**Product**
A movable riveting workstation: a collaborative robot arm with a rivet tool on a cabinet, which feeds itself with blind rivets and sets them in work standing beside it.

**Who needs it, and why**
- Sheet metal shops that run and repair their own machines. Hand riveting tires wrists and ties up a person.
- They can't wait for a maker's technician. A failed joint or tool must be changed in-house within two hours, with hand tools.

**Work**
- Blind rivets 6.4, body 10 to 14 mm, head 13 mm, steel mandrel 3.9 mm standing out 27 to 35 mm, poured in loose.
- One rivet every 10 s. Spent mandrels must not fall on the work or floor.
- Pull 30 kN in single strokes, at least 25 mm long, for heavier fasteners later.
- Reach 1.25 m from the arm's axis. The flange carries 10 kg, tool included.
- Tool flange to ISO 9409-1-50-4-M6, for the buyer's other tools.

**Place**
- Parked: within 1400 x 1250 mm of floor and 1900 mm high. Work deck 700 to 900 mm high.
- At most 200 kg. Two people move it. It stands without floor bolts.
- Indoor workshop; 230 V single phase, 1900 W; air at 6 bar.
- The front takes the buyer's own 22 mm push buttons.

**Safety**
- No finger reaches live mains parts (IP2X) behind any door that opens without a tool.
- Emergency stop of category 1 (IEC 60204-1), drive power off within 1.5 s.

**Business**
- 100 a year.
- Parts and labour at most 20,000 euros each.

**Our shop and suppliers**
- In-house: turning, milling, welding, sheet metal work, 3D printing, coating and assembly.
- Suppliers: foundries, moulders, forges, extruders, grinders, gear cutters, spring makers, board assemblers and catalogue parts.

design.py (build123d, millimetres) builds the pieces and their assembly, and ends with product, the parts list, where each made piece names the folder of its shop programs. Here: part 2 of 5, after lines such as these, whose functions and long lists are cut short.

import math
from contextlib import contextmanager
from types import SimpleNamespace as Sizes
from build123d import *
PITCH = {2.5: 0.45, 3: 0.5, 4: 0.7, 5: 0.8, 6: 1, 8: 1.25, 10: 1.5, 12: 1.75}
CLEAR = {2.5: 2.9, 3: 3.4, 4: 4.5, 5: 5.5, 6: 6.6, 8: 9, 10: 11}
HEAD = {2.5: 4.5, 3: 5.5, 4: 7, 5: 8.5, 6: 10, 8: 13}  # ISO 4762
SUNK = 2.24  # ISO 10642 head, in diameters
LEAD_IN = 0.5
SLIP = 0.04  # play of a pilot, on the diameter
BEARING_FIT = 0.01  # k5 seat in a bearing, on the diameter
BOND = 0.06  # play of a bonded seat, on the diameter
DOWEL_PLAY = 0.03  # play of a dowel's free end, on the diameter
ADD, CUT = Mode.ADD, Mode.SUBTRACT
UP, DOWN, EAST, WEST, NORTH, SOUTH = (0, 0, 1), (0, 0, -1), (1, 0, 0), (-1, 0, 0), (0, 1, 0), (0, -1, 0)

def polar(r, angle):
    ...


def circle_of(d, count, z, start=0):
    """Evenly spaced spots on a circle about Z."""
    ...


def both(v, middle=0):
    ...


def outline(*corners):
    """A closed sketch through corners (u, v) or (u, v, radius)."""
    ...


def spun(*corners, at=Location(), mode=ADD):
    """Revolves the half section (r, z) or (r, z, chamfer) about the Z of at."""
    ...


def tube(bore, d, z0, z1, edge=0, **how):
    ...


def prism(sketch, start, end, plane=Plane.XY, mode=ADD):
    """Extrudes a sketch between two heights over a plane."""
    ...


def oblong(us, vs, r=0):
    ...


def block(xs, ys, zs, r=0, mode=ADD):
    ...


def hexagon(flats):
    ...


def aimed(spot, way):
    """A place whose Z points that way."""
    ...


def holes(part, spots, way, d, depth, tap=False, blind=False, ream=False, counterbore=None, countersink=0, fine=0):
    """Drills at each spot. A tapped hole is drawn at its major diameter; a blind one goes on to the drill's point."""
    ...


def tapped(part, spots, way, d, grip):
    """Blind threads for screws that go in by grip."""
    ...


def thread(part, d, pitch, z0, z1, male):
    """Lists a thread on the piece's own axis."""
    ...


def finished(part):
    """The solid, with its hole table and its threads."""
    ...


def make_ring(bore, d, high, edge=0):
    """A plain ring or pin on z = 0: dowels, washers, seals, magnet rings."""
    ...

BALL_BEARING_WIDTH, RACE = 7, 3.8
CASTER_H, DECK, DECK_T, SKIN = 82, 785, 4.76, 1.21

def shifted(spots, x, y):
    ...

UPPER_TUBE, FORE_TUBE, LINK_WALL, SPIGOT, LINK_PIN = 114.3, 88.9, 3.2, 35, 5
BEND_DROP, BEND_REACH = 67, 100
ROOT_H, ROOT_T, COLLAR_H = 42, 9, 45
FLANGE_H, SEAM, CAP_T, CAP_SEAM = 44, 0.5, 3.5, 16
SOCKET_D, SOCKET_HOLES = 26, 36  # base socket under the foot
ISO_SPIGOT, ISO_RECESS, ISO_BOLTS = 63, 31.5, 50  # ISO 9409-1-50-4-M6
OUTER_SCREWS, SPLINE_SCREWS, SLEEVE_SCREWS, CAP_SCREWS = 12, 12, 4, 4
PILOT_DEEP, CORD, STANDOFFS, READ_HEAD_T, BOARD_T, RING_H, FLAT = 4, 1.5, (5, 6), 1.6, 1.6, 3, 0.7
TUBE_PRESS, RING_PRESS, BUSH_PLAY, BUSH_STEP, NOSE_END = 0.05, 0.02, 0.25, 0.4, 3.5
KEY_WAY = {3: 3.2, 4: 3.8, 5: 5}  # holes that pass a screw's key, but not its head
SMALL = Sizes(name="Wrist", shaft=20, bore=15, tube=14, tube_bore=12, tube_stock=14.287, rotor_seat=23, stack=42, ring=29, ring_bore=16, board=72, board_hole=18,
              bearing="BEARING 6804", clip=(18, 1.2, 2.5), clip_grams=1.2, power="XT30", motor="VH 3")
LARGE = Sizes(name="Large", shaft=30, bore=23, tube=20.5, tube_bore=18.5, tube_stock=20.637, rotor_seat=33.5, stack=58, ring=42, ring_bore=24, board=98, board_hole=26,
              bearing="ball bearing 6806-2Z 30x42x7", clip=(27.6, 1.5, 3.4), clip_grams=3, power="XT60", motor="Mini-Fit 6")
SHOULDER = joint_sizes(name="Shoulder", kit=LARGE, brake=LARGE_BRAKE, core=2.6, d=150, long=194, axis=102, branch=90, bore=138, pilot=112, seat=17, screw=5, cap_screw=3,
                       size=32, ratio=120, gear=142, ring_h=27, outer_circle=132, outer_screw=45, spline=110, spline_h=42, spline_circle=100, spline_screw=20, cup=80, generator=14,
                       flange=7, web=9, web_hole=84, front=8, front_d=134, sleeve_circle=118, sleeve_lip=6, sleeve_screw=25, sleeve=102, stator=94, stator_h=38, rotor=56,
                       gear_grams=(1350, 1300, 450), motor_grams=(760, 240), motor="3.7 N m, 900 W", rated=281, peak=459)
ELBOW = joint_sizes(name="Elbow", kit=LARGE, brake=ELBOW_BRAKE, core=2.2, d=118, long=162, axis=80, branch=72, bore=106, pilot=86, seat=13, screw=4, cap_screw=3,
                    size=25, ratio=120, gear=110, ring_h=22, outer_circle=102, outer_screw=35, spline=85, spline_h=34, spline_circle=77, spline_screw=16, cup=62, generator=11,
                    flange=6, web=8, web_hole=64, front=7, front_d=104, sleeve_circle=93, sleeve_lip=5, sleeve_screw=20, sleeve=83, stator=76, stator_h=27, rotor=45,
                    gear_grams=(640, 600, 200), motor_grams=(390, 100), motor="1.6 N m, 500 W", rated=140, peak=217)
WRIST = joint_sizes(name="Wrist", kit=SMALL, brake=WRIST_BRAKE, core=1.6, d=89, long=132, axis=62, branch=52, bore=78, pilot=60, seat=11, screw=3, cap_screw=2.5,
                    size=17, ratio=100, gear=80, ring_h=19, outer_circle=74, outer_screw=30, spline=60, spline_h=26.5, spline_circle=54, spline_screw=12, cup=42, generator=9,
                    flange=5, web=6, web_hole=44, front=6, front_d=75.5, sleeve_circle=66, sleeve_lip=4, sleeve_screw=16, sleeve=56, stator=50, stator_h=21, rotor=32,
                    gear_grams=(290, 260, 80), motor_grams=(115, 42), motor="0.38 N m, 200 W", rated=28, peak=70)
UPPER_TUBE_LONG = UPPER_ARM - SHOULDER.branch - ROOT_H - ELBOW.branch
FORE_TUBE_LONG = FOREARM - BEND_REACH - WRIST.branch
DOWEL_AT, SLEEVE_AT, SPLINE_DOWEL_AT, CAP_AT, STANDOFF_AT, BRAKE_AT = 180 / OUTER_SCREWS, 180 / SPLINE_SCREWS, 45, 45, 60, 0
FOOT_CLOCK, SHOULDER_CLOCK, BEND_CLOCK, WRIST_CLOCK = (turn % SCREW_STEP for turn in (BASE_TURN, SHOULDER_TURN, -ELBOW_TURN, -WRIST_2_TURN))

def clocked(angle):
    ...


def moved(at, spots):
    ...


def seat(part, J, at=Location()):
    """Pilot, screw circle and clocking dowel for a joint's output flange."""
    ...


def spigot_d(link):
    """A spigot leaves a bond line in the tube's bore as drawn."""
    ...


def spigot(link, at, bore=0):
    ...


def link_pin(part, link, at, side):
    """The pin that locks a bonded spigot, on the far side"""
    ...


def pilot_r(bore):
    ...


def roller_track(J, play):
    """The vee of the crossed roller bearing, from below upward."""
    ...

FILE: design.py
def make_flexspline(J):
    """Hat and the outer ring of the crossed roller bearing."""
    cup, track = J.cup / 2, roller_track(J, 0)
    with BuildPart() as part:
        spun((cup, 1.9), (track[0][0], 1.9), (track[0][0], 0), (J.gear / 2, 0, 0.3), (J.gear / 2, J.ring_h, 0.3), *track[:0:-1], (track[0][0], 2.5), (cup + 0.6, 2.5),
             (cup + 0.6, J.spline_h - 0.5), (cup, J.spline_h - 0.5))
        holes(part, circle_of(J.outer_circle, OUTER_SCREWS, J.ring_h), DOWN, J.screw + 0.5, J.ring_h)
    return finished(part)


def make_circular_spline(J):
    """With the inner ring of the crossed roller bearing."""
    inner, outer = J.cup / 2 + 0.65, pilot_r(J.spline)
    with BuildPart() as part:
        spun((inner, 3), *roller_track(J, -0.04), (outer, J.ring_h), (outer, J.spline_h, 0.3), (inner, J.spline_h))
        tapped(part, circle_of(J.spline_circle, SPLINE_SCREWS, J.spline_h), DOWN, J.screw, J.spline_screw - J.web)
        holes(part, circle_of(J.spline_circle, 1, J.spline_h, SPLINE_DOWEL_AT), DOWN, J.screw + DOWEL_PLAY, J.screw + 2, blind=True, ream=True)
    return finished(part)


def flatted_bore(kit, z0, z1, play=SLIP):
    """A bore with one flat, for the ends of the rotor shaft."""
    r = (kit.shaft - 1 - SLIP + play) / 2
    with BuildSketch() as bore:
        Circle(r)
        with Locations((r, 0)):
            Rectangle(2 * FLAT, 2 * r, mode=CUT)
    prism(bore.sketch, z0, z1, mode=CUT)


def make_wave_generator(J):
    with BuildPart() as part:
        tube(0, J.cup - 0.1, 0, J.generator, 0.5)
        flatted_bore(J.kit, 0, J.generator)
    return finished(part)


def make_circlip(kit):
    """DIN 471: it narrows from its back to its gap. Without its lugs"""
    groove, t, back = kit.clip
    with BuildPart() as part:
        tube(0, groove + 1.5 * back, 0, t, at=Pos(-back / 4, 0, 0))
        tube(0, groove, 0, t, mode=CUT)
        block((0, kit.shaft), both(1.5), (0, t), mode=CUT)
    return finished(part)


def make_motor_ring(kit):
    with BuildPart() as part:
        tube(0, kit.ring, 0, RING_H)
        flatted_bore(kit, 0, RING_H, -RING_PRESS)
    return finished(part)


def key_notches(part, J, z, depth):
    """The rim reaches over the outer screws, so their key passes through it."""
    holes(part, circle_of(J.outer_circle, OUTER_SCREWS, z), DOWN, KEY_WAY[J.screw] + 0.3, depth)


def make_front_flange(J):
    """Holds the front bearing and the lip seal, and centres the sleeve on the web."""
    bearing, seal, pilot, sleeve = J.kit.shaft / 2 + 6 + BOND / 4, J.kit.shaft / 2 + 4, pilot_r(J.web_hole), pilot_r(J.stator)
    with BuildPart() as part:
        spun((seal, J.seal, 0.3), (pilot, J.seal, LEAD_IN), (pilot, J.web_top), (J.front_d / 2, J.web_top, LEAD_IN), (J.front_d / 2, J.front_top, LEAD_IN), (sleeve, J.front_top),
             (sleeve, J.front_top + 2, LEAD_IN), (bearing, J.front_top + 2, LEAD_IN), (bearing, J.front_bearing), (seal, J.front_bearing))
        holes(part, circle_of(J.sleeve_circle, SLEEVE_SCREWS, J.web_top, SLEEVE_AT), UP, CLEAR[J.screw], J.front)
        holes(part, circle_of(J.spline_circle, SPLINE_SCREWS, J.web_top), UP, HEAD[J.screw] + 1, J.screw + 0.5)
        key_notches(part, J, J.front_top, J.front)
    return finished(part)


def lead_notch(J):
    """Open to the top and to the side, so that the stator slides in with its leads and plug."""
    return oblong((-J.sleeve / 2 - 8, 10 - J.stator / 2 - 3 * (J.kit is SMALL)), both(7.5), 5.5)


LEAD_NOTCH_DEEP, BUSH_H = 17, 8


def make_motor_sleeve(J):
    """Holds the stator and the rear bearing, and carries the brake."""
    kit, bore, lip, shoulder = J.kit, J.stator / 2, J.front_top + J.sleeve_lip, J.stator_foot + J.stator_h
    bearing, floor = kit.shaft / 2 + 6, J.rear_bearing + BALL_BEARING_WIDTH + 0.5
    with BuildPart() as part:
        spun((bore, J.front_top, LEAD_IN), (J.front_d / 2, J.front_top, LEAD_IN), (J.front_d / 2, lip, LEAD_IN), (J.sleeve / 2, lip), (J.sleeve / 2, J.sleeve_top, LEAD_IN),
             (bearing - 2.5, J.sleeve_top), (bearing - 2.5, floor), (bearing, floor), (bearing, J.rear_bearing, LEAD_IN), (bore - 1.5, J.rear_bearing), (bore - 1.5, shoulder), (bore, shoulder))
        holes(part, circle_of(J.sleeve_circle, SLEEVE_SCREWS, lip, SLEEVE_AT), DOWN, CLEAR[J.screw], J.sleeve_lip)
        key_notches(part, J, lip, J.sleeve_lip)
        holes(part, circle_of(kit.stack, 3, J.sleeve_top, BRAKE_AT), DOWN, 3, J.sleeve_top - J.rear_bearing, tap=True)
        prism(lead_notch(J), J.sleeve_top - LEAD_NOTCH_DEEP, J.sleeve_top, mode=CUT)
    return finished(part)


def make_stator(J):
    return make_ring(J.rotor + 1, J.stator - BOND, J.stator_h, 0.5)


def make_rotor(J):
    return make_ring(J.kit.rotor_seat, J.rotor, J.stator_h - 6)


def shaft_top(J):
    return J.motor_ring + RING_H


def make_rotor_shaft(J):
    """Hollow; a flat at each end drives the wave generator and the brake's hub, and a circlip holds the generator."""
    kit, top = J.kit, shaft_top(J)
    end, journal, rotor, bore = (kit.shaft - 1 - SLIP) / 2, (kit.shaft + BEARING_FIT) / 2, (kit.rotor_seat - BOND) / 2, kit.bore / 2
    (neck, shoulder), (_, tail) = J.journals
    tip, groove, slot = J.nose - NOSE_END, kit.clip[0] / 2, J.nose - kit.clip[1] - 0.1
    with BuildPart() as part:
        spun((bore, tip), (end, tip, 0.3), (end, slot), (groove, slot), (groove, J.nose), (end, J.nose), (end, neck), (journal, neck, 0.3), (journal, shoulder), (rotor, shoulder), (rotor, shoulder + 1), (rotor + 2, shoulder + 1),
             (rotor + 2, J.stator_foot + 3), (rotor, J.stator_foot + 3), (rotor, J.rear_bearing, 0.3), (journal, J.rear_bearing), (journal, tail - LEAD_IN), (end, tail), (end, top, 0.3),
             (bore + BUSH_STEP, top), (bore + BUSH_STEP, top - BUSH_H), (bore, top - BUSH_H))
        for zs in ((tip, neck), (tail, top)):
            block((end - FLAT, kit.shaft), both(kit.shaft), zs, mode=CUT)
    return finished(part)


def make_lip_seal(kit):
    """As sold: its lip is smaller than the shaft, its rim larger than the seat."""
    r = kit.shaft / 2
    with BuildPart() as part:
        spun((r + 0.5, 0), (r + 4.1, 0, 0.3), (r + 4.1, 4, 0.3), (r + 0.5, 4), (r - 0.25, 1.5))
    return finished(part)


def make_tail_bush(kit):
    """Pressed into the shaft, which takes 0.09 of its play; the read head above it keeps it from walking out."""
    return make_ring(kit.tube + BUSH_PLAY, kit.bore + 2 * BUSH_STEP + 0.09, BUSH_H, 0.3)


def make_brake_body(kit, brake):
    hub, disc = kit.shaft / 2 + 4, kit.stack / 2 - 4
    with BuildPart() as part:
        spun((hub, 0), (brake.d / 2, 0), (brake.d / 2, brake.h, 0.5), (hub, brake.h), (hub, 5.2), (disc, 5.2), (disc, 2.8), (hub, 2.8))
        holes(part, circle_of(kit.stack, 3, brake.h, BRAKE_AT), DOWN, CLEAR[3], brake.h)
        tapped(part, circle_of(kit.stack, 3, brake.h, STANDOFF_AT), DOWN, 3, 3)
    return finished(part)


def make_brake_disc(kit, brake):
    with BuildPart() as part:
        tube(0, kit.shaft + 6, 0.5, brake.h + 1)
        tube(0, kit.stack - 9, 3, 5)
        flatted_bore(kit, 0, brake.h + 1)
    return finished(part)


def make_read_head(kit):
    with BuildPart() as part:
        tube(kit.tube + 1.5, kit.stack + 8, 0, READ_HEAD_T)
        holes(part, circle_of(kit.stack, 3, READ_HEAD_T, STANDOFF_AT), DOWN, 3.2, READ_HEAD_T)
    return finished(part)


def make_standoff(high, stud):
    with BuildPart() as part:
        prism(hexagon(5), 0, high)
        tube(0, 3, -stud, 0)
        holes(part, [(0, 0, high)], DOWN, 3, high - 0.7, tap=True)
        thread(part, 3, PITCH[3], 0, -stud, True)
    return finished(part)


NOTCH_DEEP, NOTCH_WIDE, BRIDGE_AT = 5, 16, 120
# socket and plug, mated: along the pins, across, high; pitch; rating
PLUGS = {"XT60": ((15.5, 8.1, 24), 7.2, "30 A, 60 A peak"), "XT30": ((10.2, 5.2, 16), 5, "15 A, 30 A peak"), "Mini-Fit 6": ((13.8, 9.6, 23), 4.2, "13 A a pin"),
         "VH 3": ((11.8, 8.5, 16.5), 3.96, "10 A"), "PH 2": ((5.9, 4.5, 8), 2, "2 A")}
PLUGS |= {f"GH {pins}": ((3.25 + 1.25 * pins, 4.2, 7.3), 1.25, "1 A") for pins in range(3, 8)}


def make_plug(kind):
    """A board's socket with its plug in it, as one block with a key"""
    long, wide, high = PLUGS[kind][0]
    with BuildPart() as part:
        block(both(long / 2), both(wide / 2), (0, high), 0.5)
        block((long / 2 - 1.2, long / 2), (wide / 2 - 1.2, wide / 2), (0, high), mode=CUT)
    return finished(part)


PIN_HOLES = {"XT60": (2, 4.5), "XT30": (2, 2.7), "VH 3": (3, 1.7)}


def pin_holes(sockets):
    """For the thick pins of a board's sockets; all smaller holes are left out"""
    for kind, spot, angle in sockets.values():
        count, d = PIN_HOLES.get(kind, (0, 0))
        for k in range(count):
            tube(0, d, 0, BOARD_T, at=Pos(*spot) * Rot(0, 0, angle) * Pos((k - (count - 1) / 2) * PLUGS[kind][1], 0), mode=CUT)


def drive_sockets(kit):
    """Round the rim of a drive board: kind, place and angle."""
    rim = {"power branch": (kit.power, 52, 6.5), "power tube": (kit.power, 85, 6.5), "motor": (kit.motor, BRIDGE_AT, 8), "brake": ("PH 2", 153, 5.5),
           "encoder": ("GH 7", 215, 6), "bus tube": ("GH 6", 275, 6), "bus branch": ("GH 6", 312, 6)}
    return {name: (kind, polar(kit.board / 2 - inset, angle), angle + 90) for name, (kind, angle, inset) in rim.items()}


def make_drive_board(kit):
    """Round, with a hole for the harness and a notch at each side for leads; the wrist's has scallops for the outer screws' key."""
    r = kit.board / 2
    with BuildPart() as part:
        tube(kit.board_hole, kit.board, 0, BOARD_T)
        for xs in ((r - NOTCH_DEEP, r + 5), (-r - 5, NOTCH_DEEP - r)):
            block(xs, both(NOTCH_WIDE / 2), (0, BOARD_T), 2, mode=CUT)
        if kit is SMALL:
            with Locations(*circle_of(WRIST.outer_circle, OUTER_SCREWS, BOARD_T / 2)):
                Cylinder(KEY_WAY[WRIST.screw] / 2 + 0.4, BOARD_T, mode=CUT)
        holes(part, circle_of(kit.stack, 3, BOARD_T, STANDOFF_AT), DOWN, 3.2, BOARD_T)
        pin_holes(drive_sockets(kit))
    return finished(part)


CAP_NOTCH, CAP_PLUG = 1.8, 5
# The three large caps are aluminium. A post inside each presses a soft pad on the bridge's transistors and shunts, and a pin clocks it.
# Pad 1, post 1 and cap 0.5 K/W lead the bridge's 4 to 9 W to the housing, which it then exceeds by 25 K at most
CAP_POST, CAP_POST_R, CAP_FLOOR, GAP_PAD, CAP_PIN, CAP_PIN_OUT, CAP_PIN_AT = (13, 19), 27, -1, 2.5, (2, 6), 1, 300


def cap_post_plan():
    return Rot(0, 0, BRIDGE_AT) * oblong(both(CAP_POST[0] / 2, CAP_POST_R), both(CAP_POST[1] / 2), 4)


def cap_post_end(J):
    return J.board + BOARD_T + GAP_PAD - J.long


def cap_notch(J, k):
    r, half = J.d / 2 + 3, 1.1 * J.cap_screw
    return Rot(0, 0, CAP_AT + 90 * k) * outline((r, -half), (r, half), (J.cap_circle / 2 - half, half, half), (J.cap_circle / 2 - half, -half, half))


def make_cap(J):
    """Origin on the housing's end."""
    r, plug, groove, cast = J.d / 2, J.bore / 2 - 0.25, J.bore / 2 - 1.15, J.kit is LARGE
    floor = [(0, CAP_FLOOR), (plug - 3.5, CAP_FLOOR), (plug - 3, -CAP_PLUG)] if cast else [(0, 1), (plug - 2.5, 1), (plug - 2.5, -CAP_PLUG)]
    with BuildPart() as part:
        spun(*floor, (plug, -CAP_PLUG, LEAD_IN), (plug, -3.7), (groove, -3.7), (groove, -1.6), (plug, -1.6), (plug, 0), (r, 0), (r, 1.2), (r - 5, CAP_T), (0, CAP_T))
        for k in range(CAP_SCREWS):
            prism(cap_notch(J, k), CAP_T - CAP_NOTCH, CAP_T, mode=CUT)
        holes(part, circle_of(J.cap_circle, CAP_SCREWS, 0, CAP_AT), UP, CLEAR[J.cap_screw], CAP_T)
        if cast:
            extrude(Plane.XY.offset(cap_post_end(J)) * cap_post_plan(), CAP_FLOOR - cap_post_end(J), dir=UP, taper=-DRAFT)
            holes(part, circle_of(J.cap_circle, 1, 0, CAP_PIN_AT), UP, CAP_PIN[0] + 0.2, CAP_PIN_OUT + 0.2)
    return finished(part)


def make_gap_pad():
    with BuildPart() as part:
        prism(cap_post_plan(), 0, GAP_PAD)
    return finished(part)


COLLAR_BEAD, COLLAR_PLAY, COLLAR_CATCH, BEAD_SPAN = 4.5, 0.8, 0.5, 12


def make_upper_arm_flange():
    """Origin on the shoulder's branch."""
    J, bore = SHOULDER, spigot_d(UPPER_TUBE) / 2 - 5.5
    rim, pilot = J.d / 2 - 2, pilot_r(J.pilot)
    with BuildPart() as part:
        spun((bore, -2.5, 1), (pilot, -2.5, LEAD_IN), (pilot, 0), (rim, 0, LEAD_IN), (rim, COLLAR_BEAD - 1.25), (rim - 1, COLLAR_BEAD - 1.25), (rim - 1, COLLAR_BEAD + 1.25), (rim, COLLAR_BEAD + 1.25),
             (rim, ROOT_T, 1), (UPPER_TUBE / 2, ROOT_T), (UPPER_TUBE / 2, ROOT_H), (bore, ROOT_H))
        spigot(UPPER_TUBE, Pos(0, 0, ROOT_H), 2 * bore)
        holes(part, circle_of(J.outer_circle, OUTER_SCREWS, 0, SHOULDER_CLOCK), UP, CLEAR[J.screw], ROOT_T)
        holes(part, circle_of(J.outer_circle, 1, 0, SHOULDER_CLOCK + DOWEL_AT), UP, J.screw + 0.1, ROOT_T)
        link_pin(part, UPPER_TUBE, Pos(0, 0, ROOT_H), WEST)
    return finished(part)


def make_collar():
    """Hides the upper arm's screws. Three short beads snap into the flange's groove; the ring bends between them."""
    rim = SHOULDER.d / 2 - 2
    r, inner, neck, tip = rim + 3, rim + COLLAR_PLAY, UPPER_TUBE / 2 + 0.35, rim - COLLAR_CATCH
    ramp = inner - tip
    bead = outline((inner + 1, COLLAR_BEAD + 0.65 + ramp), (inner, COLLAR_BEAD + 0.65 + ramp), (tip, COLLAR_BEAD + 0.65), (tip, COLLAR_BEAD - 0.2),
                   (inner, COLLAR_BEAD - 0.2 - ramp), (inner + 1, COLLAR_BEAD - 0.2 - ramp))
    with BuildPart() as part:
        spun((inner, 0), (r, 0, 0.8), (r, 24, 2), (neck + 3, COLLAR_H), (neck, COLLAR_H), (neck, COLLAR_H - 2), (inner, 22.5))
        for angle in (0, 120, 240):
            revolve(Rot(0, 0, angle - BEAD_SPAN / 2) * (Plane.XZ * bead), Axis.Z, BEAD_SPAN)
        block((-r - 1, 1 - inner), both(5), (0, 1.5), mode=CUT)  # pry notch on the far side
    return finished(part)


def make_link_tube(d, length):
    with BuildPart() as part:
        tube(d - 2 * LINK_WALL, d, 0, length)
        holes(part, [(-d / 2, 0, z) for z in (SPIGOT / 2, length - SPIGOT / 2)], EAST, LINK_PIN, LINK_WALL + 0.2, ream=True)
    return finished(part)


def make_upper_arm_tube():
    return make_link_tube(UPPER_TUBE, UPPER_TUBE_LONG)


def make_forearm_tube():
    return make_link_tube(FORE_TUBE, FORE_TUBE_LONG)


BEND_END = Pos(BEND_REACH, 0, -BEND_DROP) * Rot(0, 90, 0) * Rot(0, 0, 180)
BEND_MOUTH = spigot_d(FORE_TUBE) - 11
BEND_WALL, BEND_FULLNESS, BEND_SECTIONS = 5.5, 0.14, 8


def bend_body(hollow=False):
    """The elbow's bend as one loft, or the room inside it. Its throat is a quarter ellipse, its back a fuller one."""
    r, tip, sections = ELBOW.d / 2, FORE_TUBE / 2, []
    for k in range(BEND_SECTIONS + 1):
        turn = 90 * k / BEND_SECTIONS
        (cos, sin), full = polar(1, turn), 1 + BEND_FULLNESS * polar(1, 2 * turn)[1] ** 2
        back = Vector(BEND_REACH - (BEND_REACH + r) * cos * full**0.5, 0, -(BEND_DROP + tip) * sin * full**0.5)
        throat = Vector(BEND_REACH - (BEND_REACH - r) * cos, 0, -(BEND_DROP - tip) * sin)
        wall = BEND_WALL + (tip - BEND_MOUTH / 2 - BEND_WALL) * sin**8
        across = (throat - back).normalized()
        plane = Plane((back + throat) / 2, x_dir=across, z_dir=across.cross(Vector(NORTH)))
        sections.append(Wire.make_circle((throat - back).length / 2 - wall * hollow, plane))
    return Solid.make_loft(sections)


def bend_room(mode=CUT):
    add(bend_body(True).split(Plane.XY.offset(-ELBOW.seat), Keep.BOTTOM), mode=mode)
    tube(0, ELBOW.pilot - 6, -ELBOW.seat, 0, mode=mode)
    tube(0, BEND_MOUTH, 0, SPIGOT, at=BEND_END, mode=mode)


def make_elbow_bend():
    """Origin on its seat; the forearm leaves along +X."""
    with BuildPart() as part:
        add(bend_body())
        spigot(FORE_TUBE, BEND_END)
        bend_room()
        seat(part, ELBOW, clocked(BEND_CLOCK))
        link_pin(part, FORE_TUBE, BEND_END, EAST)
    return finished(part)


IO_BOARD, IO_HOLES, IO_LEDGE, IO_SPACER, ISO_STEP, ISO_DEEP = 54, 46, 30, 4, 7, 6  # room for the flange's board
FUSE_R, FUSE_PORT = 22.5, 10  # the tool's fuse sits in a holder under that board, and comes out through the ISO face
# the tool's lead parts at the flange: socket and plug mate as the tool goes on
MATE_D, MATE_DEEP, MATE_BODY, MATE_FLANGE, MATE_T, MATE_HOLES = 12, 8, 13.8, 26, 1.8, 20.6
FLANGE_BORE = 14


def make_tool_flange():
    """Origin on its seat; the ISO face looks down."""
    r, face, floor = WRIST.d / 2, -FLANGE_H, -IO_LEDGE - IO_SPACER
    with BuildPart() as part:
        spun((28.5, 0), (r, 0, LEAD_IN), (r, face + ISO_STEP, 3), ((ISO_SPIGOT - 0.03) / 2, face + ISO_STEP), ((ISO_SPIGOT - 0.03) / 2, face, LEAD_IN), (ISO_RECESS / 2, face, LEAD_IN),
             (ISO_RECESS / 2, face + ISO_DEEP), (FLANGE_BORE / 2, face + ISO_DEEP), (FLANGE_BORE / 2, floor), (28.5, floor))
        seat(part, WRIST)
        holes(part, circle_of(ISO_BOLTS, 4, face, 45), UP, 6, floor - face, tap=True)
        holes(part, circle_of(ISO_BOLTS, 1, face), UP, 6, floor - face, ream=True)
        holes(part, [(-FUSE_R, 0, face)], UP, FUSE_PORT, floor - face)
        holes(part, circle_of(MATE_HOLES, 2, face + ISO_DEEP, 90), UP, 2.5, floor - face - ISO_DEEP, tap=True)
        tapped(part, circle_of(IO_HOLES, 2, floor, 90), DOWN, 2.5, 4.4)
    return finished(part)


def mate_body(part, behind):
    """Flange and body of socket or plug. Origin on the face that it is screwed to; it mates toward +Z."""
    tube(0, MATE_BODY, -behind, 0)
    tube(0, MATE_FLANGE, 0, MATE_T)
    holes(part, circle_of(MATE_HOLES, 2, MATE_T, 90), DOWN, CLEAR[2.5], MATE_T)


SOCKET_BACK, PLUG_BACK = 7, 6


def make_tool_socket():
    with BuildPart() as part:
        mate_body(part, SOCKET_BACK)
        tube(0, MATE_D + 3, MATE_T, ISO_DEEP)
        spun((0, ISO_DEEP - MATE_DEEP), (MATE_D / 2 + 0.1, ISO_DEEP - MATE_DEEP), (MATE_D / 2 + 0.1, ISO_DEEP - 0.8), (MATE_D / 2 + 0.9, ISO_DEEP), (0, ISO_DEEP), mode=CUT)
    return finished(part)


def make_tool_plug():
    with BuildPart() as part:
        mate_body(part, PLUG_BACK)
        spun((0, MATE_T), (MATE_D / 2, MATE_T), (MATE_D / 2, ADAPTER_FACE + MATE_DEEP, LEAD_IN), (0, ADAPTER_FACE + MATE_DEEP))
    return finished(part)


FLANGE_SOCKETS = {"power in": ("XT30", (13, -9), 90), "bus in": ("GH 6", polar(21, 200), 290), "power out": ("XT30", (13, 9), 90), "bus out": ("GH 6", polar(21, 160), 250)}


def make_flange_board():
    with BuildPart() as part:
        tube(13, IO_BOARD, 0, BOARD_T)
        holes(part, circle_of(IO_HOLES, 2, BOARD_T, 90), DOWN, 2.7, BOARD_T)
        pin_holes(FLANGE_SOCKETS)
    return finished(part)


def make_base_socket():
    with BuildPart() as part:
        spun((0, -40), (SOCKET_D / 2, -40, 2), (SOCKET_D / 2, -3), (22, -3), (22, 0), (SOCKET_D / 2, 0), (SOCKET_D / 2, 14, 1), (0, 14))
        holes(part, circle_of(SOCKET_HOLES, 2, 0), DOWN, CLEAR[3], 3)
    return finished(part)


# ---------------------------------------------------------------- rivet tool
# Origin on the arm's flange; X points away from it, the nose points down.

NOSE_X, STROKE, LEAD = 125, 31, 4
ADAPTER_T, ADAPTER_PLATE, ADAPTER_BOSS, ADAPTER_HALF, ADAPTER_NECK = 32, 10, 84, 67, 7
BACK_T, ADAPTER_BORE, BACK_SCREWS = 4.76, 27, [(y, -34) for y in both(9)]
ADAPTER_FACE, TOP_SCREWS = ADAPTER_T - BACK_T, [(y, 48) for y in both(15)]
SHELL_HALF, SHELL_FLAT, SHELL_WALL, SHELL_TOP, SHELL_FRONT, SHELL_KNEE = 32, 23, 2.5, 88, 158, 88
COLLECTOR_D, COLLECTOR_TOP, COLLECTOR_SLOPE, COLLECTOR_KEY = 53, 199, 36, 3
SERVICE_X, SERVICE_D = 64, 22
NECK_D, NUT_TOP, NUT_D, KNURL_D, NUT_FOOT, SLEEVE_D, SLEEVE_FOOT, NOSE_TIP = 25, -104, 36, 39, -166, 20, -215, -222
# drive and jaws
MODULE, WHEEL_TEETH, PINION_TEETH, GEAR_Z, GEAR_H = 1.25, 38, 23, -41, 12
MOTOR_X = NOSE_X - MODULE * (WHEEL_TEETH + PINION_TEETH) / 2
MOTOR_D, MOTOR_H, MOTOR_HOLES, MOTOR_PILOT, MOTOR_SHAFT = 42, 92, 35, 22, 12
BUSH_D, BUSH_LONG, BUSH_FLANGE = 16, 12, 2  # steadies the end of the gearhead's shaft
CASE_HALF, CASE_FOOT, CASE_STEP, CASE_TOP, CASE_FLOOR, LID_T = 28.5, -76, -57, -27, -64, 9
LID_TOP = CASE_TOP + LID_T
CELL_H, THRUST_H, THRUST_D, JOURNAL, BALL_NUT_D, SPINDLE_D, MANDREL_BORE, SQUARE = 8, 11, 42, 25, 30, 18, 5, 12
THRUST_Z = CASE_FLOOR + CELL_H
# the upper bearing's outer ring slides in the lid, and a wave washer takes up the stack's 0.2 either way: cell and thrust bearing always carry 100 N
NUT_WASHER_H = 1.2
NUT_BEARING_Z = CASE_TOP - NUT_WASHER_H
SPINDLE_SHOULDER, GUIDE_T, GUIDE_D, GUIDE_HOLES = -10, 12, 33, 44.5
GUIDE_ROOF = SPINDLE_SHOULDER + STROKE
NECK_THREAD, NUT_THREAD, NECK_FOOT, SLEEVE_LIP = 24, 30, -150, 6
JAW_CASE_D, JAW_CASE_TOP, JAW_CASE_FOOT, JAW_BORE, JAW_MOUTH, JAW_H, JAW_THREAD = 16, -160, -208, 10.5, 6.5, 14, 12
PUSHER_H, PUSHER_NOSE, JAW_LIFT, SPINDLE_FOOT = 5, (9.4, 4), 2, -170
JAW_SPRING_Z = JAW_CASE_FOOT + JAW_H + PUSHER_H
# the tool's screws lie outside the arm's flange
CASE_SCREWS = [(side * y, z) for y, z in ((21, -45), (9.5, -52)) for side in (-1, 1)]
CASE_DOWELS, LID_DOWELS = [(y, -34) for y in both(18)], [(90, y) for y in both(23)]
LID_SCREWS = [(x, side * y) for x, y in ((55.5, 21), (NOSE_X - 22.5, 22.5), (NOSE_X + 21, 21)) for side in (-1, 1)]
SHELL_SCREWS, SHELL_TO_CASE = [(146, 55), (44, 56), (80, -66)], [(NOSE_X - 14, -70), (52, -44)]
TOOL_BOARD_Y, TOOL_BOARD_Z, TOOL_BOARD_IN, TOOL_BOARD_FEET, TOOL_STANDOFF = 27, (-24, 50), 4, 8.5, 6
ACROSS = Rot(0, 90, 0)


def shell_profile(inset=0, edge=0):
    """The shell seen from the side; edge: the further inset at its side faces."""
    front, top, rear = SHELL_FRONT - inset - 1.5 * edge, SHELL_TOP - inset - edge, ADAPTER_HALF - inset - edge
    back = ADAPTER_T - (1 if inset else 0)
    return outline((back, -rear), (SHELL_KNEE, -top, 40), (front, -top, 12 - inset), (front, top, 6), (SHELL_KNEE, top, 40), (back, rear))


def shell_body(inset, mode):
    wide, flat, edge = SHELL_HALF - inset, SHELL_FLAT - inset / 2, SHELL_HALF - SHELL_FLAT - inset / 2
    loft([Plane.XZ.offset(y) * shell_profile(inset, e) for y, e in ((-wide, edge), (-flat, 0), (flat, 0), (wide, edge))], ruled=True, mode=mode)


SERVICE_LEAN = math.degrees(math.atan((SHELL_TOP - ADAPTER_HALF) / (SHELL_KNEE - ADAPTER_T)))
SERVICE_AT = Pos(SERVICE_X, 0, ADAPTER_HALF + (SERVICE_X - ADAPTER_T) * math.tan(math.radians(SERVICE_LEAN))) * Rot(0, -SERVICE_LEAN, 0)


def make_shell(side):
    """side: 1 for the half toward +Y, which has the screws' pilot holes; -1 for the one that takes the screw heads."""
    inner = SHELL_HALF - SHELL_WALL
    with BuildPart() as part:
        shell_body(0, ADD)
        shell_body(SHELL_WALL, CUT)
        for x, z in SHELL_SCREWS:
            tube(0, 9, *both(inner - 2 * (x > NOSE_X)), at=aimed((x, 0, z), NORTH))
        tube(0, NECK_D + 0.6, -SHELL_TOP - 1, CASE_FOOT, at=Pos(NOSE_X, 0, 0), mode=CUT)
        tube(0, COLLECTOR_D - 5.4, SHELL_TOP - 7, SHELL_TOP + 1, at=Pos(NOSE_X, 0, 0), mode=CUT)
        block(both(COLLECTOR_D / 2 - 0.7, NOSE_X), both(COLLECTOR_KEY + 0.15), (SHELL_TOP - 4, SHELL_TOP + 1), mode=CUT)
        tube(0, SERVICE_D - 3.6, -4, 2, at=SERVICE_AT, mode=CUT)
        window = outline((74, -8), (82, -14), (92, -2), (92, 52), (84, 62), (74, 54))
        prism(window, *both(0.8, -side * SHELL_HALF), Plane.XZ, CUT)
        for z in (2, 25, 48):
            prism(oblong(both(3, 83), both(6, z), 2), *both(1.4, -side * SHELL_HALF), Plane.XZ, CUT)
        split(bisect_by=Plane.XZ, keep=Keep.BOTTOM if side > 0 else Keep.TOP)
        if side > 0:
            holes(part, [(x, 0, z) for x, z in SHELL_SCREWS], NORTH, 2.4, 12)
        else:  # screw heads on the far side
            holes(part, [(x, -SHELL_HALF, z) for x, z in SHELL_SCREWS], NORTH, 3.3, SHELL_HALF, counterbore=(6.2, SHELL_HALF - 4))
            for x, z in SHELL_TO_CASE:
                tube(0, 9, CASE_HALF, inner + 0.5, at=aimed((x, 0, z), SOUTH))
            holes(part, [(x, -SHELL_HALF, z) for x, z in SHELL_TO_CASE], NORTH, CLEAR[3], SHELL_HALF - CASE_HALF)
    return finished(part)


def make_near_shell():
    return make_shell(1)


def make_far_shell():
    return make_shell(-1)


def tool_board_spots(x):
    """The lower two stand between the flange's bolts."""
    rows = (TOOL_BOARD_FEET, TOOL_BOARD_Z[0] + TOOL_BOARD_IN), (TOOL_BOARD_Y - TOOL_BOARD_IN, TOOL_BOARD_Z[1] - TOOL_BOARD_IN)
    return [(x, side * y, z) for side in (-1, 1) for y, z in rows]


def flange_bolt_spots(x):
    return [(x, y, z) for y, z, _ in circle_of(ISO_BOLTS, 4, 0, 45)]


def plate_outline():
    """Adapter and back plate, seen from the arm."""
    with BuildSketch() as plate:
        RectangleRounded(2 * SHELL_HALF, 2 * ADAPTER_HALF, 14)
        Circle(ADAPTER_BOSS / 2)
        fillet([v for v in plate.vertices() if abs(math.hypot(v.X, v.Y) - ADAPTER_BOSS / 2) < 0.01 and abs(v.Y) > 1], 10)
    return plate.sketch


def on_plate(x, spots):
    return [(x, y, z) for y, z in spots]


def make_adapter():
    back = ADAPTER_T - ADAPTER_PLATE
    with BuildPart() as part:
        prism(plate_outline(), back, ADAPTER_FACE, Plane.YZ)
        tube(0, ADAPTER_BOSS, ADAPTER_NECK, ADAPTER_FACE, at=ACROSS)
        tube(0, ISO_SPIGOT + 5, 0, ADAPTER_NECK, at=ACROSS)
        tube(0, ISO_RECESS - SLIP, -4, 0, at=ACROSS)
        tube(0, ADAPTER_BORE, -4, ADAPTER_FACE, at=ACROSS, mode=CUT)
        holes(part, flange_bolt_spots(ADAPTER_FACE), WEST, CLEAR[6], ADAPTER_FACE, counterbore=(11, ADAPTER_FACE - 16))
        holes(part, [(0, 0, ISO_BOLTS / 2)], EAST, 6.03, 7, blind=True, ream=True)
        holes(part, on_plate(ADAPTER_FACE, CASE_SCREWS + TOP_SCREWS), WEST, CLEAR[5], ADAPTER_FACE - back)
        holes(part, on_plate(ADAPTER_FACE, CASE_DOWELS), WEST, 4, 7, blind=True, ream=True)
        holes(part, tool_board_spots(ADAPTER_FACE), WEST, 4, 1)  # room for the standoffs' tips
    return finished(part)


def mate_spots(x):
    return on_plate(x, [(y, 0) for y in both(MATE_HOLES / 2)])


def make_back_plate():
    """Closes the tool, and carries its board and its plug."""
    with BuildPart() as part:
        prism(plate_outline(), ADAPTER_FACE, ADAPTER_T, Plane.YZ)
        for spots, d in (([(0, 0)], FLANGE_BORE), (CASE_SCREWS, CLEAR[5]), (CASE_DOWELS, 4.2)):
            holes(part, on_plate(ADAPTER_FACE, spots), EAST, d, BACK_T)
        holes(part, on_plate(ADAPTER_FACE, BACK_SCREWS), EAST, CLEAR[4], BACK_T, countersink=4 * SUNK)
        holes(part, on_plate(ADAPTER_FACE, TOP_SCREWS), EAST, 5, BACK_T, tap=True)
        holes(part, tool_board_spots(ADAPTER_FACE), EAST, 3, BACK_T, tap=True)
        holes(part, mate_spots(ADAPTER_FACE), EAST, 2.5, BACK_T, tap=True)
    return finished(part)

def case_plan(start):
    front = NOSE_X + CASE_HALF
    return outline((start, -CASE_HALF, 2), (front - 13, -CASE_HALF, 4), (front, -20, 4), (front, 20, 4), (front - 13, CASE_HALF, 4), (start, CASE_HALF, 2))


GEAR_ROOM = MODULE * (WHEEL_TEETH + 2) + 2, MODULE * (PINION_TEETH + 2) + 2
GEAR_FLOOR, CASE_BACK, CELL_WAY, CELL_WAY_X, CELL_EXIT_Z = GEAR_Z - 3, NOSE_X - 30, 8, NOSE_X - 23, CASE_FLOOR + 2


def make_gear_case():
    """The load cell's lead and plug drop down a groove beside its seat, and come up again behind the lid."""
    nose = Pos(NOSE_X, 0, 0)
    with BuildPart() as part:
        prism(case_plan(ADAPTER_T), CASE_STEP, CASE_TOP)
        prism(case_plan(CASE_BACK), CASE_FOOT, CASE_STEP)
        for x, d in zip((NOSE_X, MOTOR_X), GEAR_ROOM):
            tube(0, d, GEAR_FLOOR, CASE_TOP, at=Pos(x, 0, 0), mode=CUT)
        seat_r = THRUST_D / 2 + 0.05
        spun((0, CASE_FLOOR), (seat_r, CASE_FLOOR), (seat_r, GEAR_FLOOR - LEAD_IN), (seat_r + LEAD_IN, GEAR_FLOOR), (0, GEAR_FLOOR), at=nose, mode=CUT)
        tube(0, NECK_THREAD, CASE_FOOT, CASE_FLOOR, at=nose, mode=CUT)
        part.threads = [{"male": False, "d": NECK_THREAD, "pitch": 1.5, "from": [NOSE_X, 0, CASE_FOOT], "to": [NOSE_X, 0, CASE_FLOOR]}]
        holes(part, [(MOTOR_X, 0, GEAR_FLOOR)], DOWN, BUSH_D, GEAR_FLOOR - CASE_STEP, ream=True)
        tapped(part, on_plate(ADAPTER_T, CASE_SCREWS), EAST, 5, 10)
        tapped(part, on_plate(ADAPTER_T, BACK_SCREWS), EAST, 4, 7.3)
        holes(part, on_plate(ADAPTER_T, CASE_DOWELS), EAST, 4.03, 6, blind=True, ream=True)
        tapped(part, [(x, y, CASE_TOP) for x, y in LID_SCREWS], DOWN, 3, 7)
        holes(part, [(x, y, CASE_TOP) for x, y in LID_DOWELS], DOWN, 4, 6, blind=True, ream=True)
        tapped(part, [(x, -CASE_HALF, z) for x, z in SHELL_TO_CASE], NORTH, 3, 4.5)
        tube(0, CELL_WAY, CASE_FLOOR, CASE_TOP, at=Pos(CELL_WAY_X, 0, 0), mode=CUT)
        tube(0, CELL_WAY, CASE_BACK, CELL_WAY_X, at=aimed((0, 0, CELL_EXIT_Z), EAST), mode=CUT)
        holes(part, [(CELL_LEAD_X, 0, CASE_TOP)], DOWN, CELL_WAY, CASE_TOP - CASE_STEP)
    return finished(part)


def make_shaft_bush():
    """Origin under its flange."""
    bore, r = MOTOR_SHAFT / 2, BUSH_D / 2 + 0.025
    with BuildPart() as part:
        spun((bore, BUSH_FLANGE - BUSH_LONG), (r, BUSH_FLANGE - BUSH_LONG, LEAD_IN), (r, 0), (r + 2, 0), (r + 2, BUSH_FLANGE), (bore, BUSH_FLANGE, LEAD_IN))
    return finished(part)


def guide_spots(z):
    return shifted(circle_of(GUIDE_HOLES, 4, z, 45), NOSE_X, 0)


def motor_spots(z):
    return shifted(circle_of(MOTOR_HOLES, 4, z, 45), MOTOR_X, 0)


LID_FROM, CELL_LEAD_X, NUT_BEARING_SEAT = 51.5, 45.5, JOURNAL + 12 + BOND / 2


def make_case_lid():
    with BuildPart() as part:
        prism(case_plan(LID_FROM), CASE_TOP, LID_TOP)
        seat_r, floor = NUT_BEARING_SEAT / 2, CASE_TOP + BALL_BEARING_WIDTH
        spun((0, CASE_TOP), (seat_r + LEAD_IN, CASE_TOP), (seat_r, CASE_TOP + LEAD_IN), (seat_r, floor), (GUIDE_D / 2, floor), (GUIDE_D / 2, LID_TOP), (0, LID_TOP), at=Pos(NOSE_X, 0, 0), mode=CUT)
        tube(0, MOTOR_PILOT, CASE_TOP, LID_TOP, at=Pos(MOTOR_X, 0, 0), mode=CUT)
        holes(part, [(x, y, CASE_TOP) for x, y in LID_SCREWS], UP, CLEAR[3], LID_T)
        holes(part, [(x, y, CASE_TOP) for x, y in LID_DOWELS], UP, 4.03, LID_T, ream=True)
        holes(part, motor_spots(CASE_TOP), UP, CLEAR[4], LID_T, countersink=4 * SUNK)
        holes(part, guide_spots(CASE_TOP), UP, 3, LID_T, tap=True)
    return finished(part)


BACKLASH = 0.1
KEYS = {BALL_NUT_D: (5, 17.3), MOTOR_SHAFT: (4, 7.8)}  # DIN 6885: width, and the keyway's floor from the axis


def make_gear(teeth, bore):
    pitch = MODULE * teeth / 2
    base, root, tip = pitch * math.cos(math.radians(20)), pitch - 1.25 * MODULE, pitch + MODULE
    involute = lambda r: math.degrees(math.tan(a := math.acos(min(base / r, 1))) - a)
    half = lambda r: math.degrees((math.pi * MODULE / 2 - BACKLASH) / (2 * pitch)) + involute(pitch) - involute(r)
    radii, wide, floor = (root, pitch - 0.3 * MODULE, tip), *KEYS[bore]
    with BuildPart() as part:
        with BuildSketch():
            with BuildLine():
                for k in range(teeth):
                    middle = 360 * k / teeth
                    rising, falling = ([polar(r, middle + way * half(r)) for r in radii] for way in (-1, 1))
                    ThreePointArc(*rising)
                    Line(rising[-1], falling[-1])
                    ThreePointArc(*falling[::-1])
                    Line(falling[0], polar(root, middle + 360 / teeth - half(root)))
            make_face()
            Circle(bore / 2, mode=CUT)
        extrude(amount=GEAR_H)
        block((0, floor), both(wide / 2), (0, GEAR_H), mode=CUT)
    return finished(part)


def make_nut_wheel():
    return make_gear(WHEEL_TEETH, BALL_NUT_D)


def make_pinion():
    return make_gear(PINION_TEETH, MOTOR_SHAFT)


def keyed_shaft(d):
    wide, floor = KEYS[d]
    block((0, floor - 0.2), both(wide / 2 - 0.01), (GEAR_Z + 1, GEAR_Z + GEAR_H - 1))


def make_tool_motor():
    with BuildPart() as part:
        spun((0, LID_TOP + 14), (8.05, LID_TOP + 14), (8.05, LID_TOP + 4), (MOTOR_SHAFT / 2 + 0.05, LID_TOP + 4), (MOTOR_SHAFT / 2 + 0.05, LID_TOP - 2), ((MOTOR_PILOT - SLIP) / 2, LID_TOP - 2),
             ((MOTOR_PILOT - SLIP) / 2, LID_TOP), (MOTOR_D / 2, LID_TOP), (MOTOR_D / 2, LID_TOP + MOTOR_H, 2), (0, LID_TOP + MOTOR_H))
        tapped(part, circle_of(MOTOR_HOLES, 4, LID_TOP, 45), UP, 4, 7)
    return finished(part)


def make_tool_motor_shaft():
    with BuildPart() as part:
        tube(0, MOTOR_SHAFT - BOND, GEAR_FLOOR + BUSH_FLANGE - BUSH_LONG, LID_TOP + 5, LEAD_IN)
        tube(0, 16, LID_TOP + 4.05, LID_TOP + 13.95)
        keyed_shaft(MOTOR_SHAFT)
    return finished(part)


def make_ball_nut():
    """Stands on the thrust bearing, carries the wheel on a key and runs in the lid's bearing."""
    bore, seat, hub, foot = SPINDLE_D / 2 + 0.05, (JOURNAL + BEARING_FIT) / 2, (BALL_NUT_D - BOND) / 2, THRUST_Z + THRUST_H
    with BuildPart() as part:
        spun((bore, foot - 4), (seat, foot - 4), (seat, foot), (19, foot), (19, GEAR_Z), (hub, GEAR_Z), (hub, GEAR_Z + GEAR_H), (seat + 1.8, GEAR_Z + GEAR_H),
             (seat + 1.8, NUT_BEARING_Z), (seat, NUT_BEARING_Z), (seat, LID_TOP + 4, 0.5), (bore, LID_TOP + 4))
        block((bore + 1, KEYS[BALL_NUT_D][1] - 0.2), both(KEYS[BALL_NUT_D][0] / 2 - 0.01), (GEAR_Z, GEAR_Z + GEAR_H - 1))
    return finished(part)


def make_spindle():
    """Hollow ball screw, bought with its ends machined: a square tail, and a rolled thread with relief and locking patch for the jaw case."""
    top = GUIDE_ROOF + GUIDE_T
    with BuildPart() as part:
        spun((0, SPINDLE_FOOT), (JAW_THREAD / 2, SPINDLE_FOOT, 0.6), (JAW_THREAD / 2, JAW_CASE_TOP - 2), (JAW_THREAD / 2 - 0.6, JAW_CASE_TOP - 1.4), (JAW_THREAD / 2 - 0.6, JAW_CASE_TOP, 0.5),
             (JAW_CASE_D / 2, JAW_CASE_TOP), (JAW_CASE_D / 2, -100), (SPINDLE_D / 2, -100, 0.5), (SPINDLE_D / 2, SPINDLE_SHOULDER), (0, SPINDLE_SHOULDER))
        block(both(SQUARE / 2 - 0.04), both(SQUARE / 2 - 0.04), (SPINDLE_SHOULDER, top), 1)
        tube(0, MANDREL_BORE, SPINDLE_FOOT, top, mode=CUT)
        tube(0, MANDREL_TUBE + BOND, top - 10, top, mode=CUT)
        thread(part, JAW_THREAD, 1, SPINDLE_FOOT, JAW_CASE_TOP - 2, True)
    return finished(part)


MANDREL_TUBE, MANDREL_TUBE_LONG = 6.35, 68


def make_mandrel_tube():
    return make_ring(MANDREL_TUBE - 1.4, MANDREL_TUBE, MANDREL_TUBE_LONG)


# the home sensor sees the spindle's round, but not the corners of its square
GUIDE_LIP, HOME_Z, HOME_AT, HOME_R, HOME_LONG, HOME_PITCH = 4, SPINDLE_SHOULDER + 4, 135, SPINDLE_D / 2 + 0.5, 18, 0.5


def make_spindle_guide():
    """Keeps the spindle from turning and ends its stroke."""
    r, top, bore = GUIDE_D / 2, GUIDE_ROOF + GUIDE_T, JOURNAL / 2 + 1
    with BuildPart() as part:
        spun((bore, LID_TOP - 1.5), (r - SLIP / 2, LID_TOP - 1.5, 0.3), (r - SLIP / 2, LID_TOP), (25.4, LID_TOP, 0.3), (25.4, LID_TOP + GUIDE_LIP, 0.3), (r, LID_TOP + GUIDE_LIP), (r, top, 1), (0, top), (0, GUIDE_ROOF), (bore, GUIDE_ROOF))
        block(both(SQUARE / 2), both(SQUARE / 2), (GUIDE_ROOF, top), mode=CUT)
        tube(0, MOTOR_D + 1, LID_TOP, LID_TOP + GUIDE_LIP, at=Pos(MOTOR_X - NOSE_X, 0, 0), mode=CUT)
        holes(part, circle_of(GUIDE_HOLES, 4, LID_TOP + GUIDE_LIP, 45), DOWN, CLEAR[3], GUIDE_LIP)
        holes(part, [(*polar(r, HOME_AT), HOME_Z)], (*polar(-1, HOME_AT), 0), 5, r - bore + 0.4, tap=True, fine=HOME_PITCH)
    return finished(part)


def make_home_sensor():
    with BuildPart() as part:
        tube(0, 5, 0, HOME_LONG)
        thread(part, 5, HOME_PITCH, 0, HOME_LONG, True)
    return finished(part)


NECK_FLATS, NOSEPIECE_FLATS, JAW_CASE_FLATS, JAW_CASE_FLAT_Z = 27, 12, 14, (-186, -176)


def spanner_flats(across, zs):
    for side in (1, -1):
        block(both(across), (side * across / 2, side * across), zs, mode=CUT)


def make_nose_neck():
    """Screws into the gear case and takes the setting force back to it."""
    bore, top, r, screw = SPINDLE_D / 2 + 0.25, CASE_FLOOR - 1, NECK_THREAD / 2, NUT_THREAD / 2
    with BuildPart() as part:
        spun((bore, NECK_FOOT), (screw, NECK_FOOT, 1), (screw, NUT_TOP - 4, 1), (NECK_D / 2, NUT_TOP - 4), (NECK_D / 2, CASE_FOOT - 5), (15.5, CASE_FOOT - 5, 0.5), (15.5, CASE_FOOT, 0.3),
             (r - 1.1, CASE_FOOT), (r - 1.1, CASE_FOOT + 3), (r, CASE_FOOT + 3), (r, top, 1), (bore, top))
        spanner_flats(NECK_FLATS, (CASE_FOOT - 5, CASE_FOOT))
        thread(part, NECK_THREAD, 1.5, CASE_FOOT + 3, top, True)
        thread(part, NUT_THREAD, 1.5, NECK_FOOT, NUT_TOP - 4, True)
    return finished(part)


def make_nose_nut():
    bore, floor, knurl = NUT_THREAD / 2, NECK_FOOT - SLEEVE_LIP, (-158, -140)
    with BuildPart() as part:
        spun((SLEEVE_D / 2 + 0.1, NUT_FOOT), (13, NUT_FOOT), (KNURL_D / 2, knurl[0]), (KNURL_D / 2, knurl[1], 1), (NUT_D / 2, knurl[1]), (NUT_D / 2, NUT_TOP, 1.5), (bore, NUT_TOP),
             (bore, floor + 12), (bore + 0.2, floor + 12), (bore + 0.2, floor), (SLEEVE_D / 2 + 0.1, floor))
        thread(part, NUT_THREAD, 1.5, floor + 12, NUT_TOP, False)
    return finished(part)


NOSEPIECE_THREAD = 10


def make_nose_sleeve():
    bore, r, lip = JAW_CASE_D / 2 + 0.1, SLEEVE_D / 2, NECK_FOOT - SLEEVE_LIP
    with BuildPart() as part:
        spun((NOSEPIECE_THREAD / 2, SLEEVE_FOOT), (r, SLEEVE_FOOT, 2), (r, lip), (14, lip, 0.3), (14, NECK_FOOT, 0.3), (bore, NECK_FOOT, 0.3), (bore, JAW_CASE_FOOT), (NOSEPIECE_THREAD / 2, JAW_CASE_FOOT))
        thread(part, NOSEPIECE_THREAD, 1, SLEEVE_FOOT, JAW_CASE_FOOT, False)
        holes(part, [(0, r, -186)], SOUTH, 4, r - bore + 0.4)
    return finished(part)


MANDREL_WAY, NOSE_LEAD_IN = 4.2, 1  # for the 3.9 mandrel of a blind rivet 6.4, ISO 15977


def make_nosepiece():
    r, top = NOSEPIECE_THREAD / 2, JAW_CASE_FOOT
    with BuildPart() as part:
        spun((MANDREL_WAY / 2, NOSE_TIP, NOSE_LEAD_IN), (7, NOSE_TIP, 1), (7, SLEEVE_FOOT), (r - 0.7, SLEEVE_FOOT), (r - 0.7, SLEEVE_FOOT + 2), (r, SLEEVE_FOOT + 2), (r, top, 0.7), (MANDREL_WAY / 2, top))
        spanner_flats(NOSEPIECE_FLATS, (NOSE_TIP, SLEEVE_FOOT))
        thread(part, NOSEPIECE_THREAD, 1, SLEEVE_FOOT + 2, top, True)
    return finished(part)


def make_jaw_case():
    r, bore = JAW_CASE_D / 2, JAW_THREAD / 2
    with BuildPart() as part:
        spun((JAW_MOUTH / 2, JAW_CASE_FOOT), (r, JAW_CASE_FOOT, 1), (r, JAW_CASE_TOP, 0.3), (bore, JAW_CASE_TOP), (bore, SPINDLE_FOOT - 2), (5.5, SPINDLE_FOOT - 2), (5.5, JAW_CASE_FOOT + JAW_H + 2),
             (JAW_BORE / 2, JAW_CASE_FOOT + JAW_H + 2), (JAW_BORE / 2, JAW_CASE_FOOT + JAW_H))
        spanner_flats(JAW_CASE_FLATS, JAW_CASE_FLAT_Z)
        thread(part, JAW_THREAD, 1, SPINDLE_FOOT - 2, JAW_CASE_TOP, False)
    return finished(part)


JAW_SPAN, JAW_TEETH, TOOTH_PITCH, TOOTH_DEEP, JAW_DISH = 96, 10, 1.2, 0.3, 20


def dish_z(r):
    """The cone between jaws and pusher, which spreads the jaws; 0 at their rim."""
    return (r - JAW_BORE / 2) * math.tan(math.radians(JAW_DISH))


def jaw_teeth():
    """From the mouth up; each tooth has its steep side toward the pull."""
    root = MANDREL_WAY / 2 + TOOTH_DEEP
    return [(root, 0), *[(r, TOOTH_PITCH * (k + 1)) for k in range(JAW_TEETH) for r in (MANDREL_WAY / 2, root)], (root, JAW_H + dish_z(root))]


def make_jaw():
    """Drawn open, held back by the nosepiece. The spring shuts it on the mandrel in the first 1.1 mm of the pull; here it moves with its case"""
    with BuildPart() as part:
        spun((JAW_BORE / 2, JAW_H), (JAW_MOUTH / 2, 0), *jaw_teeth())
        prism(outline((0, 0), polar(JAW_BORE, -JAW_SPAN / 2), polar(JAW_BORE, JAW_SPAN / 2)), 0, JAW_H, mode=Mode.INTERSECT)
    return finished(part)


def make_jaw_pusher():
    """Its nose follows the jaws 3.6 into the cone. The spring's end coil grips its seat; the tail leads the spent mandrel and ends the jaws' way back."""
    bore, head, seat, top = MANDREL_BORE / 2 - 0.25, JAW_BORE / 2 - 0.05, JAW_SPRING_D / 2 - JAW_SPRING_WIRE + 0.04, SPINDLE_FOOT - JAW_CASE_FOOT - JAW_H - JAW_LIFT
    nose, long = PUSHER_NOSE[0] / 2, PUSHER_NOSE[1]
    with BuildPart() as part:
        spun((bore, dish_z(bore), 0.3), (nose, dish_z(nose)), (nose, long), (head, long), (head, PUSHER_H), (seat, PUSHER_H), (seat, PUSHER_H + 2.5),
             (seat - 0.25, PUSHER_H + 3.5), (seat - 0.25, top, 0.5), (bore, top))
    return finished(part)


JAW_SPRING_D, JAW_SPRING_WIRE, JAW_SPRING_FREE = 10, 1, 27


def make_jaw_spring():
    return make_ring(JAW_SPRING_D - 2 * JAW_SPRING_WIRE, JAW_SPRING_D, SPINDLE_FOOT - JAW_SPRING_Z)


# the flap's face: origin on the collector's axis, rising toward +X
FLAP_FACE = Pos(0, 0, COLLECTOR_TOP) * Rot(0, -COLLECTOR_SLOPE, 0)
FLAP_LONG = COLLECTOR_D / 2 / math.cos(math.radians(COLLECTOR_SLOPE))
FLAP_PIN, FLAP_PIN_D, KNUCKLE, FLAP_T, LUG_HALF, LUG_T = (-FLAP_LONG - 7, 0, 0), 5, 12, 3, 14, 4
FLAP_SWING, FLAP_TAIL, TAIL_R, TRIGGER = 45, 10, 2, 15
# The flap's spring gives 160 N mm a radian: 170 shut and 296 open, at 1260 MPa. Nose up, 100 mandrels press on the flap with 118 at most
COIL_D, COIL_WIRE, COIL_TURNS, COIL_LONG, COIL_LEG, COIL_TORQUE = 8, 1.4, 9, 13.8, 13, 170
COIL_ROOM = COIL_LONG / 2 + COIL_WIRE + 0.4


def pin_to_wall(y):
    """From the flap's pin to the collector, at y along the pin."""
    return -FLAP_PIN[0] * math.cos(math.radians(COLLECTOR_SLOPE)) - math.sqrt(COLLECTOR_D**2 / 4 - y**2)


def make_collector():
    """Takes the spent mandrels; its groove sits in the shells."""
    r, wall, foot = COLLECTOR_D / 2, 2.5, SHELL_TOP - SHELL_WALL - 0.2
    with BuildPart() as part:
        spun((MANDREL_TUBE / 2 + 0.4, foot - 5), (20, foot - 5), (r - 3, foot - 3.5), (r - 3, SHELL_TOP + 0.1), (r, SHELL_TOP + 0.1), (r, COLLECTOR_TOP + r), (r - wall, COLLECTOR_TOP + r),
             (r - wall, SHELL_TOP + 4), (r - 3 - wall, SHELL_TOP + 1), (r - 3 - wall, foot - 2), (MANDREL_TUBE / 2 + 0.4, foot - 2))
        for way in (1, -1):
            block((way * (r - 5), way * (r - 1.5)), both(10), (foot - 2.5, foot))
            block((way * (r - 4), way * (r - 1.5)), both(COLLECTOR_KEY), (foot, SHELL_TOP + 1))
        split(bisect_by=Plane(FLAP_FACE), keep=Keep.BOTTOM)
        x = FLAP_PIN[0]
        lug = outline((x - KNUCKLE / 2, KNUCKLE / 2, 5), (x - KNUCKLE / 2, -KNUCKLE / 2, 5), (x + 4, -20), (x + 20, -1), (x + KNUCKLE / 2, -1), (x + KNUCKLE / 2, KNUCKLE / 2, 5))
        side = Plane(FLAP_FACE * Plane.XZ.location)
        for ys in ((LUG_HALF, LUG_HALF + LUG_T), (-LUG_HALF - LUG_T, -LUG_HALF)):
            prism(lug, *ys, side)
        tube(0, COLLECTOR_D - 2 * wall, SHELL_TOP + 10, COLLECTOR_TOP + r, mode=CUT)
        holes(part, moved(FLAP_FACE, [(x, LUG_HALF + LUG_T, 0)]), SOUTH, FLAP_PIN_D, 2 * (LUG_HALF + LUG_T), ream=True)
    return finished(part)


def make_flap():
    """Origin on its face. A spring keeps it shut; it opens, until its tail meets the collector, when its trigger is pressed on the bin's bridge."""
    x = FLAP_PIN[0]
    tail = math.degrees(math.asin((pin_to_wall(COIL_ROOM) - TAIL_R) / FLAP_TAIL)) - 90 - COLLECTOR_SLOPE - FLAP_SWING
    with BuildPart() as part:
        with BuildSketch():
            Ellipse(FLAP_LONG + 0.5, COLLECTOR_D / 2 + 0.5)
        extrude(amount=FLAP_T)
        block((x, 8 - FLAP_LONG), both(LUG_HALF - 0.3), (0, FLAP_T))
        tube(0, KNUCKLE - 2, *both(LUG_HALF - 0.3), at=aimed(FLAP_PIN, NORTH))
        prism(Pos(x, 0) * Rot(0, 0, tail) * oblong((0, FLAP_TAIL + TAIL_R), both(TAIL_R), TAIL_R), *both(LUG_HALF - 2), Plane.XZ)
        prism(Pos(x, 0) * Rot(0, 0, 180 - COLLECTOR_SLOPE - FLAP_SWING) * oblong((0, TRIGGER + TAIL_R), both(TAIL_R), TAIL_R), *both(LUG_HALF - 2), Plane.XZ)
        block((x - FLAP_TAIL - 3, x + KNUCKLE / 2 - 0.5), both(COIL_ROOM), (-FLAP_TAIL - 3, KNUCKLE / 2), mode=CUT)
        block((FLAP_LONG - 4, FLAP_LONG + 6), both(7), (0, FLAP_T))
        tube(0, 9, *both(7), at=aimed((FLAP_LONG + 6, 0, 1), NORTH))
        holes(part, [(x, LUG_HALF, 0)], SOUTH, FLAP_PIN_D + 0.5, 2 * LUG_HALF)
    return finished(part)


def coil_wire():
    """The spring's centre line, from the pin: a leg that leans on the collector, the coils, and a leg that presses on the flap."""
    slant, sunk, skew = math.hypot(COIL_LEG, COIL_D / 2), COIL_WIRE / 2 - 0.15, math.degrees(math.atan(COIL_D / 2 / COIL_LEG))
    start = math.degrees(math.asin((pin_to_wall(COIL_ROOM - 1) - COIL_WIRE / 4) / slant)) + skew - 180 - COLLECTOR_SLOPE
    end = math.degrees(math.asin((FLAP_T + sunk) / slant)) - skew + 90
    (u, v), turns = polar(1, start), COIL_TURNS + (start - end) % 360 / 360
    coils = Plane((0, -COIL_LONG / 2, 0), x_dir=(u, 0, v), z_dir=NORTH) * Edge.make_helix(COIL_LONG / turns, COIL_LONG, COIL_D / 2)
    return Wire([Edge.make_line(coils @ 0 - (coils % 0) * COIL_LEG, coils @ 0), coils, Edge.make_line(coils @ 1, coils @ 1 + (coils % 1) * COIL_LEG)])


def make_flap_spring():
    """Origin on the pin."""
    path = coil_wire()
    with BuildPart() as part:
        with BuildSketch(Plane(path @ 0, z_dir=path % 0)):
            Circle(COIL_WIRE / 2)
        sweep(path=path)
    return finished(part)


def make_service_socket():
    with BuildPart() as part:
        r = SERVICE_D / 2
        spun((0, -SHELL_WALL - 2), (r, -SHELL_WALL - 2), (r, -SHELL_WALL - 0.05), (r - 2, -SHELL_WALL - 0.05), (r - 2, 0.05), (r + 1, 0.05), (r + 1, 18), (r + 2.5, 18), (r + 2.5, 27, 1), (r - 1, 27), (r - 1, 25), (0, 25))
    return finished(part)


TOOL_SOCKETS = {"power in": ("XT30", (21.5, 4), 90), "bus in": ("GH 6", (-22.5, -3), 270), "motor": ("VH 3", (0, 44), 180), "halls": ("GH 5", (-22.5, 34), 270),
                "cell": ("GH 4", (-22.5, 11), 270), "home": ("GH 3", (22.5, -9.5), 90), "service": ("GH 4", (22.5, 34), 90)}


def make_tool_board():
    """Origin on the flange's axis; Y points up the tool."""
    with BuildPart() as part:
        block(both(TOOL_BOARD_Y), TOOL_BOARD_Z, (0, BOARD_T), 2)
        tube(0, 13, 0, BOARD_T, mode=CUT)
        holes(part, [(y, z, BOARD_T) for _, y, z in tool_board_spots(0)], DOWN, 3.2, BOARD_T)
        pin_holes(TOOL_SOCKETS)
    return finished(part)


# ---------------------------------------------------------------- bowl feeder

FEEDER_PLATE_X, FEEDER_PLATE_Y, FEEDER_PLATE_T = (-490, -95), (-460, -110), 6.35
TONGUE_X, TONGUE_END = (-472, -372), -15  # under the track's last posts
BOWL_X, BOWL_Y, BUFFER_D, BUFFER_H, BUFFER_CIRCLE, BUFFER_AT = -242, -290, 36, 35, 150, 100
COVER_D, COVER_T, COVER_H, COVER_SCREWS = 215, 0.91, 168, (100, 140)
FEEDER_Z = DECK + FEEDER_PLATE_T
# spring drive under the cover, which swings at about 55 Hz
DRIVE_BASE_T, DRIVE_ROOM, DISC_D, DISC_T = 22, 136, 190, 12.7
# Shims under the buffers, 0 to 3 thick, set the bowl's height: its milled outlet lies 1 above the rails as drawn, and 0.6 once the buffers have settled
BOWL_SHIM, OUTLET_CUT, OUTLET_CUT_W, OUTLET_CUT_FROM = 1.5, 1, 15.875, 135
DRIVE_Z = FEEDER_Z + BOWL_SHIM + BUFFER_H
